**Hand-over after the visit to the chip fab**

The customer distributes acids, ammonia, peroxide and ultra-pure water round its plant in PFA tube. It needs a straight union that joins two tube ends in line and can be opened again when a line is changed. We expect to sell 30,000 unions a year.

- **Tube:** PFA, 12 ±0.1 mm outside and 9 ±0.1 mm inside, the same on both sides.
- **Liquids:** hydrofluoric, hydrochloric, sulphuric and nitric acid, hydrogen peroxide, ammonia and ultra-pure water. They go on to the wafer, so whatever they touch must meet SEMI F57 for ions and particles.
- **Pressure:** 15.5 bar at room temperature and 5.1 bar at 150 °C. Proof pressure is 18 bar, cold.
- **Flow:** 6 l/min of water with no more than 0.05 bar lost in the union. It must rinse clean with water running straight through.
- **Room:** lines run close together. In use the union may be 65 mm long and 26 mm across at most.
- **Mass:** 35 g at most. It hangs in the tube between clips, with nothing else to hold it, and the tube gets pushed sideways.
- **Fitting:** the fitters are trained to cut, groove, hot-form and weld tube ends. They carry ordinary metric open spanners, up to 7 mm thick, and wear gloves.
- **Service:** pumps pulse, and the joint must not work loose. A fitter can go back to a joint after its first heat-up and at planned stops, with the line cold.

We are a fluid-fittings maker with a cleanroom. We machine, mould, weld and extrude plastics, and we wash and pack. Outside suppliers offer toolmaking, metal turning and stamping, springs, rubber and plastic seals, compression moulding and sintering.

**Design reasoning**

**What the liquid and the pressure ask for**

Hydrofluoric acid and the SEMI F57 limits rule out metal and ordinary rubber in the liquid's path. Fluoropolymers remain, and they creep, above all at 150 °C. The joint therefore needs a seal that can be retightened and a hold on the tube that doesn't rely on friction.

At the 18 bar proof pressure, the liquid pushes on a sealed circle about 12 mm across: 1.8 MPa × 113 mm² = 204 N trying to part tube and union.

**Holding and sealing a slippery tube**

1. **Flare the tube over a nose and clamp its wall.** Three other ways lose:
   - A weld is clean but can't be opened.
   - A ring that grips the plain tube needs about 2,000 N of radial grip at a friction of 0.1 to hold 204 N. Over 10 mm of tube that is 5.4 MPa, held for years on a wall that creeps.
   - A separate insert in the flare adds a second leak path at each end, between insert and body.

   With the flare, the tube is its own seal. The fitters can already hot-form tube ends.

2. **Make a one-piece body with two noses, and a nut for each tube.** The nuts could instead screw into sockets in the body. That puts two internal threads in one moulding and hides the noses at the bottom of deep holes, where they are hard to inspect. Outside threads leave the noses open to view.

3. **Use PFA for all three pieces.** It withstands the listed liquids and the heat, and it expands like the tube. The nuts see only fumes and splashes, but those include hydrofluoric acid.

**The pinch between nose and nut**

4. **Nose: 13.2 mm across and 7.5 mm long, with a 45° cone.** It takes a socket about 6.5 mm deep, which leaves 1 mm before the thread. Stretching thins the tube's wall from 1.5 mm to about 1.5 × √(10.5/12.9) = 1.35 mm at the cone. The nut's collar has a parallel cone set 1.35 mm away, so it presses a band about 1.3 mm wide rather than a line.

5. **A positive hold.** The socket is about 15.8 mm outside. The nut's tube guide is 12.45 mm at its widest, so the flare can't pull through while the nose fills it.

6. **Thread M18 × 1.5.** The nut must pass over the 15.8 mm socket. Its thread crests lie at 16.38 mm and clear it by about 0.6 mm on diameter. M16 × 1.5, with crests at 14.38 mm, wouldn't pass. The lead angle is 1.6° against a friction angle of 5.7° at a friction of 0.1, so the thread locks itself.

7. **Setting: half a turn past finger-tight, to at least 1.1 N m, stopping sooner at 1.7 N m.** Thread and collar together act at about 2.2 mm of effective radius at a friction of 0.1, and 4.2 mm at 0.2. So 1.1 N m gives 500 N in the first case, and 1.7 N m gives 410 N in the second. On the 41 mm² of projected collar that faces the nose's cone, 450 N makes about 11 MPa. With the nut set, 6.2 mm of full thread engages, or 4.1 turns. At 500 N its shear is about 3 MPa at the pitch diameter.

8. **Travel kept for creep.** Finger-tight on the tube, the nut stands 1.75 mm off the body's flange. Setting uses 0.75 mm and leaves 1.0 mm, or two thirds of a turn, for retightening. An empty nut stops on the flange with its collar still 0.11 mm clear of the sealing cone, so the cone isn't marked in transit.

**A bore that rinses**

9. **One straight bore, 9.1 mm at the tips and 8.6 mm at its waist.** The tips match the widest tube. The narrowing is only the draft of the two cores. Each tip ends in a 0.25 mm land, which leaves a shallow ring where the tube starts to widen. A sharp tip would avoid the ring but wouldn't fill or survive handling.

**Spanners, gloves and a swinging tube**

10. **Body hexagon: 16.8 mm across flats and 7.2 mm long, between two flanges.** A 17 mm spanner, 7 mm thick, fits between them. The flanges are 21.5 mm across and 0.8 mm thick. A small cone on the nut's side braces each.

11. **Nut: a 23 mm barrel with 18 grip grooves, then a 19 mm hexagon.** Gloved fingers run the nut on, and a spanner sets it. Mass limits the diameter more than room does: the allowed 65 × 26 mm, filled solid round a 9 mm bore, would weigh 65 g. Under the grooves, 1.9 mm of wall remains outside the thread.

12. **A long tube guide.** From the collar to the end of a projecting sleeve, the nut guides about 9.5 mm of tube. Once the guide's small play is used up, sideways pushes are taken there, ahead of the seal.

**Moulding thick PFA cleanly**

At 30,000 bodies and 60,000 nuts a year, all pieces are injection moulded. A nut turned from 23 mm bar would start at 21.5 g and end at about 7.5 g, and a turned body would have tool marks in its wetted bore.

- **Body:** two mould halves part through opposite corners of the hexagon. Two side cores form the bore, and each carries a ring that forms a whole nose, so no parting line crosses a seal. The cores meet 8 mm off the middle, away from the gate on a hexagon flat. The gate's stub is milled flush before washing.
- **Nut:** an unscrewing tool parts where the shoulder's round begins. The fixed half forms shoulder, hexagon, pockets and sleeve. The moving half forms the grooves, which stop the nut turning while the threaded core screws out.
- **Nut hexagon:** solid, it would be about 4.7 mm thick at the corners. Six pockets, 3.6 mm deep, leave a 0.9 mm shell with a web to each corner.
- **Draft:** 0.5° or more on the bore, the noses and the nut.
- **Shrinkage:** PFA grades differ widely. First shots are gauged, and the steel of threads, noses and guide is corrected before release.
- **Bought parts:** none in the product until the nuts get their springs. The fitters need a flaring mandrel that matches this nose, because no public standard covers it, and a 19 mm torque spanner until the nuts can be set by angle.

**Assembly, here and on site**

1. Wash, rinse and dry the three pieces in the cleanroom.
2. Hold the body by its hexagon and run each nut on, dry and by hand, to its flange. Bag the union.
3. On site, take off the nuts and slide one on each tube, sleeve first.
4. Flare the tube ends hot, let them cool on the mandrel, and push them on the noses.
5. Run the nuts up by hand, then set them as in decision 7.
6. After the first heat-up, retighten cold to at least 1.1 N m.

**Check against the brief**

Length, width and mass are given without the springs that the nuts still need. The model doesn't yet have these springs, or the angles for setting the nuts.

| Target | Verdict |
|---|---|
| Tube 12 ±0.1 mm | Met: the guide's narrowest point, 12.25 mm, clears the largest tube by 0.15 mm. With the inside at 9 ±0.1 mm, the thickest wall is 1.6 mm and its socket about 16.0 mm across, which fits the nut's 16.2 mm chamber |
| Length 65 mm | Met: 57 mm as shipped, 59 mm set, 60.5 mm finger-tight |
| 26 mm across | Met: 23 mm |
| Mass 35 g | Met: 28 g |
| 15.5 bar, and 18 bar proof, cold | To be tested. At proof, hoop stress is 5.0 MPa where the nose's cone begins and 6.4 MPa in the tube; the clamp as first set, 410 to 500 N, exceeds the 204 N end force. After hot creep that isn't shown, so the spring must be sized for it |
| 5.1 bar at 150 °C | Missed by estimate, and the weakest point: after creep, 0.7 MPa × 41 mm² = 29 N of clamp faces 0.51 MPa × 113 mm² = 58 N of end force |
| Loss of 0.05 bar at 6 l/min | Met: the whole velocity head at the waist is 0.015 bar, and wall friction adds about 0.002 bar |
| Rinses clean | To be tested, because of the ring at each tip, and the step if clamping closes the tip |
| SEMI F57 | To be tested on washed parts |
| Ordinary open spanners, up to 7 mm thick | Met for opening: 17 and 19 mm, with 0.2 mm to spare between the flanges. Missed for setting, which needs a torque spanner. Before release, fitters must be able to set and retighten by angle instead, counting the nut's flats against the body's hexagon; tests with gloved fitters, and the spring in place, must find the angles and check the clamp |
| Doesn't work loose | Self-locking by angle; to be tested under pulsation |
| Tube pushed sideways | To be tested: the tube has 0.15 to 0.55 mm of play in the guide |
| Listed liquids | Met for the three PFA pieces. The spring's metal is to be tested in hot acid vapour, which seeps through PFA |
| 30,000 a year | Met by moulding |

Open points and trade-offs:

- **Hot creep.** At 150 °C, after creep, I estimate only about 0.7 MPa left on the seal. Hot lines depend on being retightened. Even so, hot acid could escape between stops, so before release each nut needs a spring, sealed in PFA, that keeps pressing the flare on the nose as both creep. It must hold at proof pressure too, stay off the nose in an empty nut, fit within 35 g and 65 × 26 mm, and be tested in the joint at 150 °C, then cold again.
- **Thick sections.** The body reaches 4.7 mm at the neck and 5.4 mm at the hexagon's corners. It needs long packing and a check for voids. The solid ring behind the nut's collar needs a check for sink.
- **Nose tip.** Clamping may close it by an estimated 0.25 mm a side. A spring that holds 204 N keeps 204 N / 41 mm² = 5 MPa on the hot cone and may close it further, which leaves a step in the bore that has to rinse clean. This stays open: before release, the closing must be worked out from PFA's creep at 150 °C, and the nose changed to limit it, since a weaker spring wouldn't hold at proof pressure. The test at 150 °C must also measure the bore there.
- **Damage.** A scratched nose means a new body.

design.py (build123d, millimetres) builds the pieces and their assembly, and ends with product, the parts list, where each made piece names the folder of its shop programs. Its other words: bodies: what moves as one, the first standing still; joints: a tree, each at 0 in the pose drawn; holds_by: the pair that keeps a setting, or hand, or load; stops: copies that meet at the end of a range; order: each copy with the way it comes from, and how far; show: about six seconds of the product at work; stands: false if it is held, hung or bolted down; comes_out: pulls right out; yearly: how many are made in a year; spec: the ratings, loads, sizes and flows of such a product.

FILE: design.py
"""Straight PFA flare union for 12 x 9 tube: one body and two nuts, all injection moulded."""

from math import cos, radians, tan

from build123d import *


LENGTH = 57
DRAFT = 0.5  # on the nut, the noses and the bore
SLOPE = tan(radians(DRAFT))

# Tube and thread
TUBE_D, TUBE_BORE = 12, 9  # rated for metric PFA tube 12 x 9 only, flared by the installer
FLARE_WALL = 1.35  # the tube's wall where it is clamped, thinned by flaring
CONE = 45  # of nose, flare and collar, from square
CONE_SLOPE = tan(radians(CONE))
STANDOFF = 1.75  # nut to flange, finger-tight on the tube; setting it leaves 1 for retightening
THREAD_D, PITCH = 18, 1.5  # ISO 261 M18 x 1.5; four turns engage with the tube clamped
LEAD_W, LEAD_H = 0.9, 0.5  # the threads' lead-ins, and the cone that braces the flange

# Body, from its middle
BODY_AF, BODY_HEX_L, BODY_FILLET = 16.8, 7.2, 0.15  # takes a 17 mm spanner, 7 thick
FLANGE_D = 21.5
FLANGE_T = 0.8
NECK_L = 8.2
NOSE_D, NOSE_L = 13.2, 7.5  # takes the flare; as long as the nut's barrel has room for
NOSE_LAND, NOSE_ROUND, NOSE_FILLET = 0.25, 0.8, 0.5
BORE_D = TUBE_BORE + 0.1  # at the tips, flush with the widest tube's bore
WAIST = 8  # where the bore's two drafts meet, well clear of the gate
SEAT = BODY_HEX_L / 2 + FLANGE_T
NECK_END = SEAT + NECK_L
TIP, TIP_R = NECK_END + NOSE_L, BORE_D / 2 + NOSE_LAND

# Nut, from its mouth
NUT_L = LENGTH / 2 - SEAT
BARREL_D, BARREL_L = 23, 14.7
SHOULDER_ANGLE, SHOULDER_R = 20, 1.2
SHOULDER_START = BARREL_L - SHOULDER_R * tan(radians(90 + DRAFT - SHOULDER_ANGLE) / 2)
GROOVES, GROOVE_W, GROOVE_L, GROOVE_ROOT_D = 18, 2.4, 12.4, 21.8
NUT_AF, HEX_END = 19, 21.3  # takes a 19 mm spanner
POCKET_DEPTH, POCKET_R = 3.6, 0.25
WALL = 0.9
GUIDE_D = TUBE_D + 0.25  # slides on the 12 mm tube with both at their limits
SLEEVE_D = 14  # leaves the least wall round the drafted guide
NUT_THREAD_L, RUN_OUT, RUN_OUT_FILLET = NECK_L + 1, 1, 0.8
CHAMBER_D, CHAMBER_FILLET = 16.2, 2  # follows the flare and its shoulder
COLLAR_R, COLLAR_ROUND = GUIDE_D / 2 + 0.1, 0.5  # rounded inner edge of the clamping cone
COLLAR = TIP - SEAT - STANDOFF - (COLLAR_R - TIP_R) * CONE_SLOPE + FLARE_WALL / cos(radians(CONE))

AXIS_Z = BARREL_D / 2


def corner(sketch, point):
    """The sketch's corner nearest to a point."""
    return sketch.vertices().sort_by_distance(point)[0]


def make_body():
    """Axis along z, origin in the middle of the hexagon."""
    nose_root = (NOSE_D / 2 + NOSE_L * SLOPE, NECK_END)
    cone_start = (NOSE_D / 2, TIP - (NOSE_D / 2 - TIP_R) * CONE_SLOPE)
    with BuildPart() as body:
        # Flange; then seat, threaded neck and nose with its sealing cone
        with BuildSketch(Plane.XZ) as end:
            Polygon((0, BODY_HEX_L / 2), (FLANGE_D / 2, BODY_HEX_L / 2), (FLANGE_D / 2, SEAT),
                    (THREAD_D / 2 + LEAD_W, SEAT), (THREAD_D / 2, SEAT + LEAD_H),
                    (THREAD_D / 2, NECK_END - LEAD_H), (THREAD_D / 2 - LEAD_W, NECK_END),
                    nose_root, cone_start, (TIP_R, TIP), (0, TIP), align=None)
            fillet(corner(end, nose_root), NOSE_FILLET)
            fillet(corner(end, cone_start), NOSE_ROUND)
        revolve(axis=Axis.Z)
        # Half of the hexagon, blended into the flange
        with BuildSketch():
            RegularPolygon(BODY_AF / 2, 6, major_radius=False)
        extrude(amount=BODY_HEX_L / 2)
        fillet(body.edges(Select.LAST).filter_by(GeomType.LINE).group_by(Axis.Z)[-1], BODY_FILLET)
        mirror(about=Plane.XY)
        # Bore, narrowing toward its waist by the cores' draft
        with BuildSketch(Plane.XZ):
            Polygon((0, -TIP), (BORE_D / 2, -TIP), (BORE_D / 2 - (TIP + WAIST) * SLOPE, WAIST),
                    (BORE_D / 2, TIP), (0, TIP), align=None)
        revolve(axis=Axis.Z, mode=Mode.SUBTRACT)
    return body.part


def nut_inside():
    """The room in the nut: countersink, thread, flare chamber, conical collar and tube guide."""
    chamber_start = NUT_THREAD_L + RUN_OUT
    chamber_end = COLLAR - (CHAMBER_D / 2 - COLLAR_R) * CONE_SLOPE
    with BuildPart() as room:
        with BuildSketch(Plane.XZ) as outline:
            Polygon((0, 0), (THREAD_D / 2 + LEAD_W, 0), (THREAD_D / 2, LEAD_H), (THREAD_D / 2, NUT_THREAD_L),
                    (CHAMBER_D / 2 + (chamber_end - chamber_start) * SLOPE, chamber_start),
                    (CHAMBER_D / 2, chamber_end), (COLLAR_R, COLLAR), (GUIDE_D / 2, NUT_L), (0, NUT_L), align=None)
            fillet(corner(outline, (THREAD_D / 2, NUT_THREAD_L)), RUN_OUT_FILLET)
            fillet(corner(outline, (CHAMBER_D / 2, chamber_end)), CHAMBER_FILLET)
            fillet(corner(outline, (COLLAR_R, COLLAR)), COLLAR_ROUND)
        revolve(axis=Axis.Z)
    return room.part


def make_nut():
    """Axis along z, origin in the mouth."""
    radius, hex_face = BARREL_D / 2, Plane.XY.offset(HEX_END)
    hex_l = HEX_END - SHOULDER_START
    with BuildPart() as nut:
        # Barrel with a rounded, conical shoulder
        with BuildSketch(Plane.XZ) as barrel:
            Polygon((0, 0), (radius - BARREL_L * SLOPE, 0), (radius, BARREL_L),
                    (0, BARREL_L + radius * tan(radians(SHOULDER_ANGLE))), align=None)
            fillet(corner(barrel, (radius, BARREL_L)), SHOULDER_R)
        revolve(axis=Axis.Z)
        # Grip grooves with radial flanks, open at the mouth
        with BuildSketch():
            with PolarLocations(0, GROOVES, start_angle=90):
                Polygon((radius / 2, -GROOVE_W / 4), (2 * radius, -GROOVE_W),
                        (2 * radius, GROOVE_W), (radius / 2, GROOVE_W / 4), align=None)
            Circle(GROOVE_ROOT_D / 2, mode=Mode.SUBTRACT)
        extrude(amount=GROOVE_L, taper=DRAFT, mode=Mode.SUBTRACT)
        # Hexagon
        with BuildSketch(Plane.XY.offset(SHOULDER_START)):
            RegularPolygon(NUT_AF / 2, 6, major_radius=False, rotation=90)
        extrude(amount=hex_l, taper=DRAFT)
        # Six pockets leave a shell, and a web to each corner
        with BuildSketch(hex_face) as pockets:
            RegularPolygon(NUT_AF / 2 - hex_l * SLOPE - WALL, 6, major_radius=False, rotation=90)
            Circle(SLEEVE_D / 2, mode=Mode.SUBTRACT)
            with PolarLocations(radius / 2, 6, start_angle=90):
                Rectangle(radius, WALL, mode=Mode.SUBTRACT)
            fillet(pockets.vertices(), POCKET_R)
        extrude(amount=-POCKET_DEPTH, taper=DRAFT, mode=Mode.SUBTRACT)
        # Sleeve that keeps the tube's bending away from the seal
        with BuildSketch(hex_face):
            Circle(SLEEVE_D / 2)
        extrude(amount=NUT_L - HEX_END, taper=DRAFT)
        add(nut_inside(), mode=Mode.SUBTRACT)
    return nut.part


if __name__ == "__main__":
    body, nut = make_body(), make_nut()
    assembly = Compound(children=[
        Location((0, 0, AXIS_Z), (0, 90, 0)) * body,  # Body-1
        Location((-SEAT, 0, AXIS_Z), (0, -90, 180)) * nut,  # Nut-1
        Location((SEAT, 0, AXIS_Z), (0, 90, 0)) * nut,  # Nut-2
    ])

BODY_THREADS = [{"male": True, "d": THREAD_D, "pitch": PITCH,
                 "from": [0, 0, side * (SEAT + LEAD_H)], "to": [0, 0, side * NECK_END]} for side in (-1, 1)]
NUT_THREADS = [{"male": False, "d": THREAD_D, "pitch": PITCH, "from": [0, 0, LEAD_H], "to": [0, 0, NUT_THREAD_L]}]
NUT_OFF = 360 * (NECK_L + NOSE_L) / PITCH
BAR = 15.5  # at room temperature
BAR_AT_C = [[24, BAR], [93, 9.2], [150, 5.1]]  # the working pressure falls as PFA softens
# A nut is set half a turn past finger-tight, within the two torques; that springs nut and nose with 400 to 500 N.
# After the first hot cycle each nut is retightened cold, to the least torque or more.
SET_TURNS, LEAST_TORQUE, MOST_TORQUE = 0.5, 1.1, 1.7  # N m, on a tube; an empty nut is only run on by hand

product = {
    "name": "PFA flare union",
    "yearly": 30000,
    "pieces": {
        "Body": {"folder": "body", "material": "PFA", "finish": "#d0d1d4 plastic", "threads": BODY_THREADS},
        "Nut": {"folder": "nut", "material": "PFA", "finish": "#eceff4 plastic", "threads": NUT_THREADS},
    },
    "bodies": {"body": ["Body-1"], "left nut": ["Nut-1"], "right nut": ["Nut-2"]},
    # The self-locking thread holds each nut; in use the squeezed tube preloads it, not the seat
    "joints": [
        {"name": "left", "type": "screw", "on": "body", "moves": "left nut", "at": [-SEAT, 0, AXIS_Z],
         "axis": [-1, 0, 0], "pitch": PITCH, "range": [0, NUT_OFF], "comes_out": True, "holds_by": ["Nut-1", "Body-1"]},
        {"name": "right", "type": "screw", "on": "body", "moves": "right nut", "at": [SEAT, 0, AXIS_Z],
         "axis": [1, 0, 0], "pitch": PITCH, "range": [0, NUT_OFF], "comes_out": True, "holds_by": ["Nut-2", "Body-1"]},
    ],
    # As shipped, without the user's tubes: with a tube, its wall stops the nut short of the seat
    "stops": [
        {"joint": "left", "at": 0, "between": ["Nut-1", "Body-1"]},
        {"joint": "right", "at": 0, "between": ["Nut-2", "Body-1"]},
    ],
    # The nuts are screwed on over the last part of their way
    "order": [
        {"put": ["Body-1"]},
        {"put": ["Nut-1"], "from": [-1, 0, 0], "travel": TIP},
        {"put": ["Nut-2"], "from": [1, 0, 0], "travel": TIP},
    ],
    "show": [
        {"move": {"left": NUT_OFF, "right": NUT_OFF}, "seconds": 2.5},
        {"move": {"right": 0}, "seconds": 2},
        {"move": {"left": 0}, "seconds": 2},
    ],
    "stands": False,  # it hangs in the tube line
    "spec": {
        "size": [LENGTH, BARREL_D, BARREL_D], "grams": 28,
        "bar": BAR, "range_c": [0, 150], "bar_at_c": BAR_AT_C,
        "make_up": {"turns_past_finger_tight": SET_TURNS, "newton_metres": [LEAST_TORQUE, MOST_TORQUE]},
        "wetted": ["Body-1"], "meets": ["HF", "HCl", "H2SO4", "HNO3", "H2O2", "NH4OH", "ultra-pure water"],
        "mates": [
            ["Body-1", "flare nose 12 x 9", [-TIP, 0, AXIS_Z], [-1, 0, 0]],
            ["Body-1", "flare nose 12 x 9", [TIP, 0, AXIS_Z], [1, 0, 0]],
            ["Nut-1", "flare nut bore 12", [-LENGTH / 2, 0, AXIS_Z], [-1, 0, 0]],
            ["Nut-2", "flare nut bore 12", [LENGTH / 2, 0, AXIS_Z], [1, 0, 0]],
        ],
        "flows": [{"of": "water", "bar": BAR, "in": [1 - TIP, 0, AXIS_Z], "out": [TIP - 1, 0, AXIS_Z], "bore": 0.95 * TUBE_BORE}],
        "loads": [{"in": "Body-1", "bar": BAR},
                  {"joint": "left", "newton_metres": MOST_TORQUE}, {"joint": "right", "newton_metres": MOST_TORQUE}],
    },
}
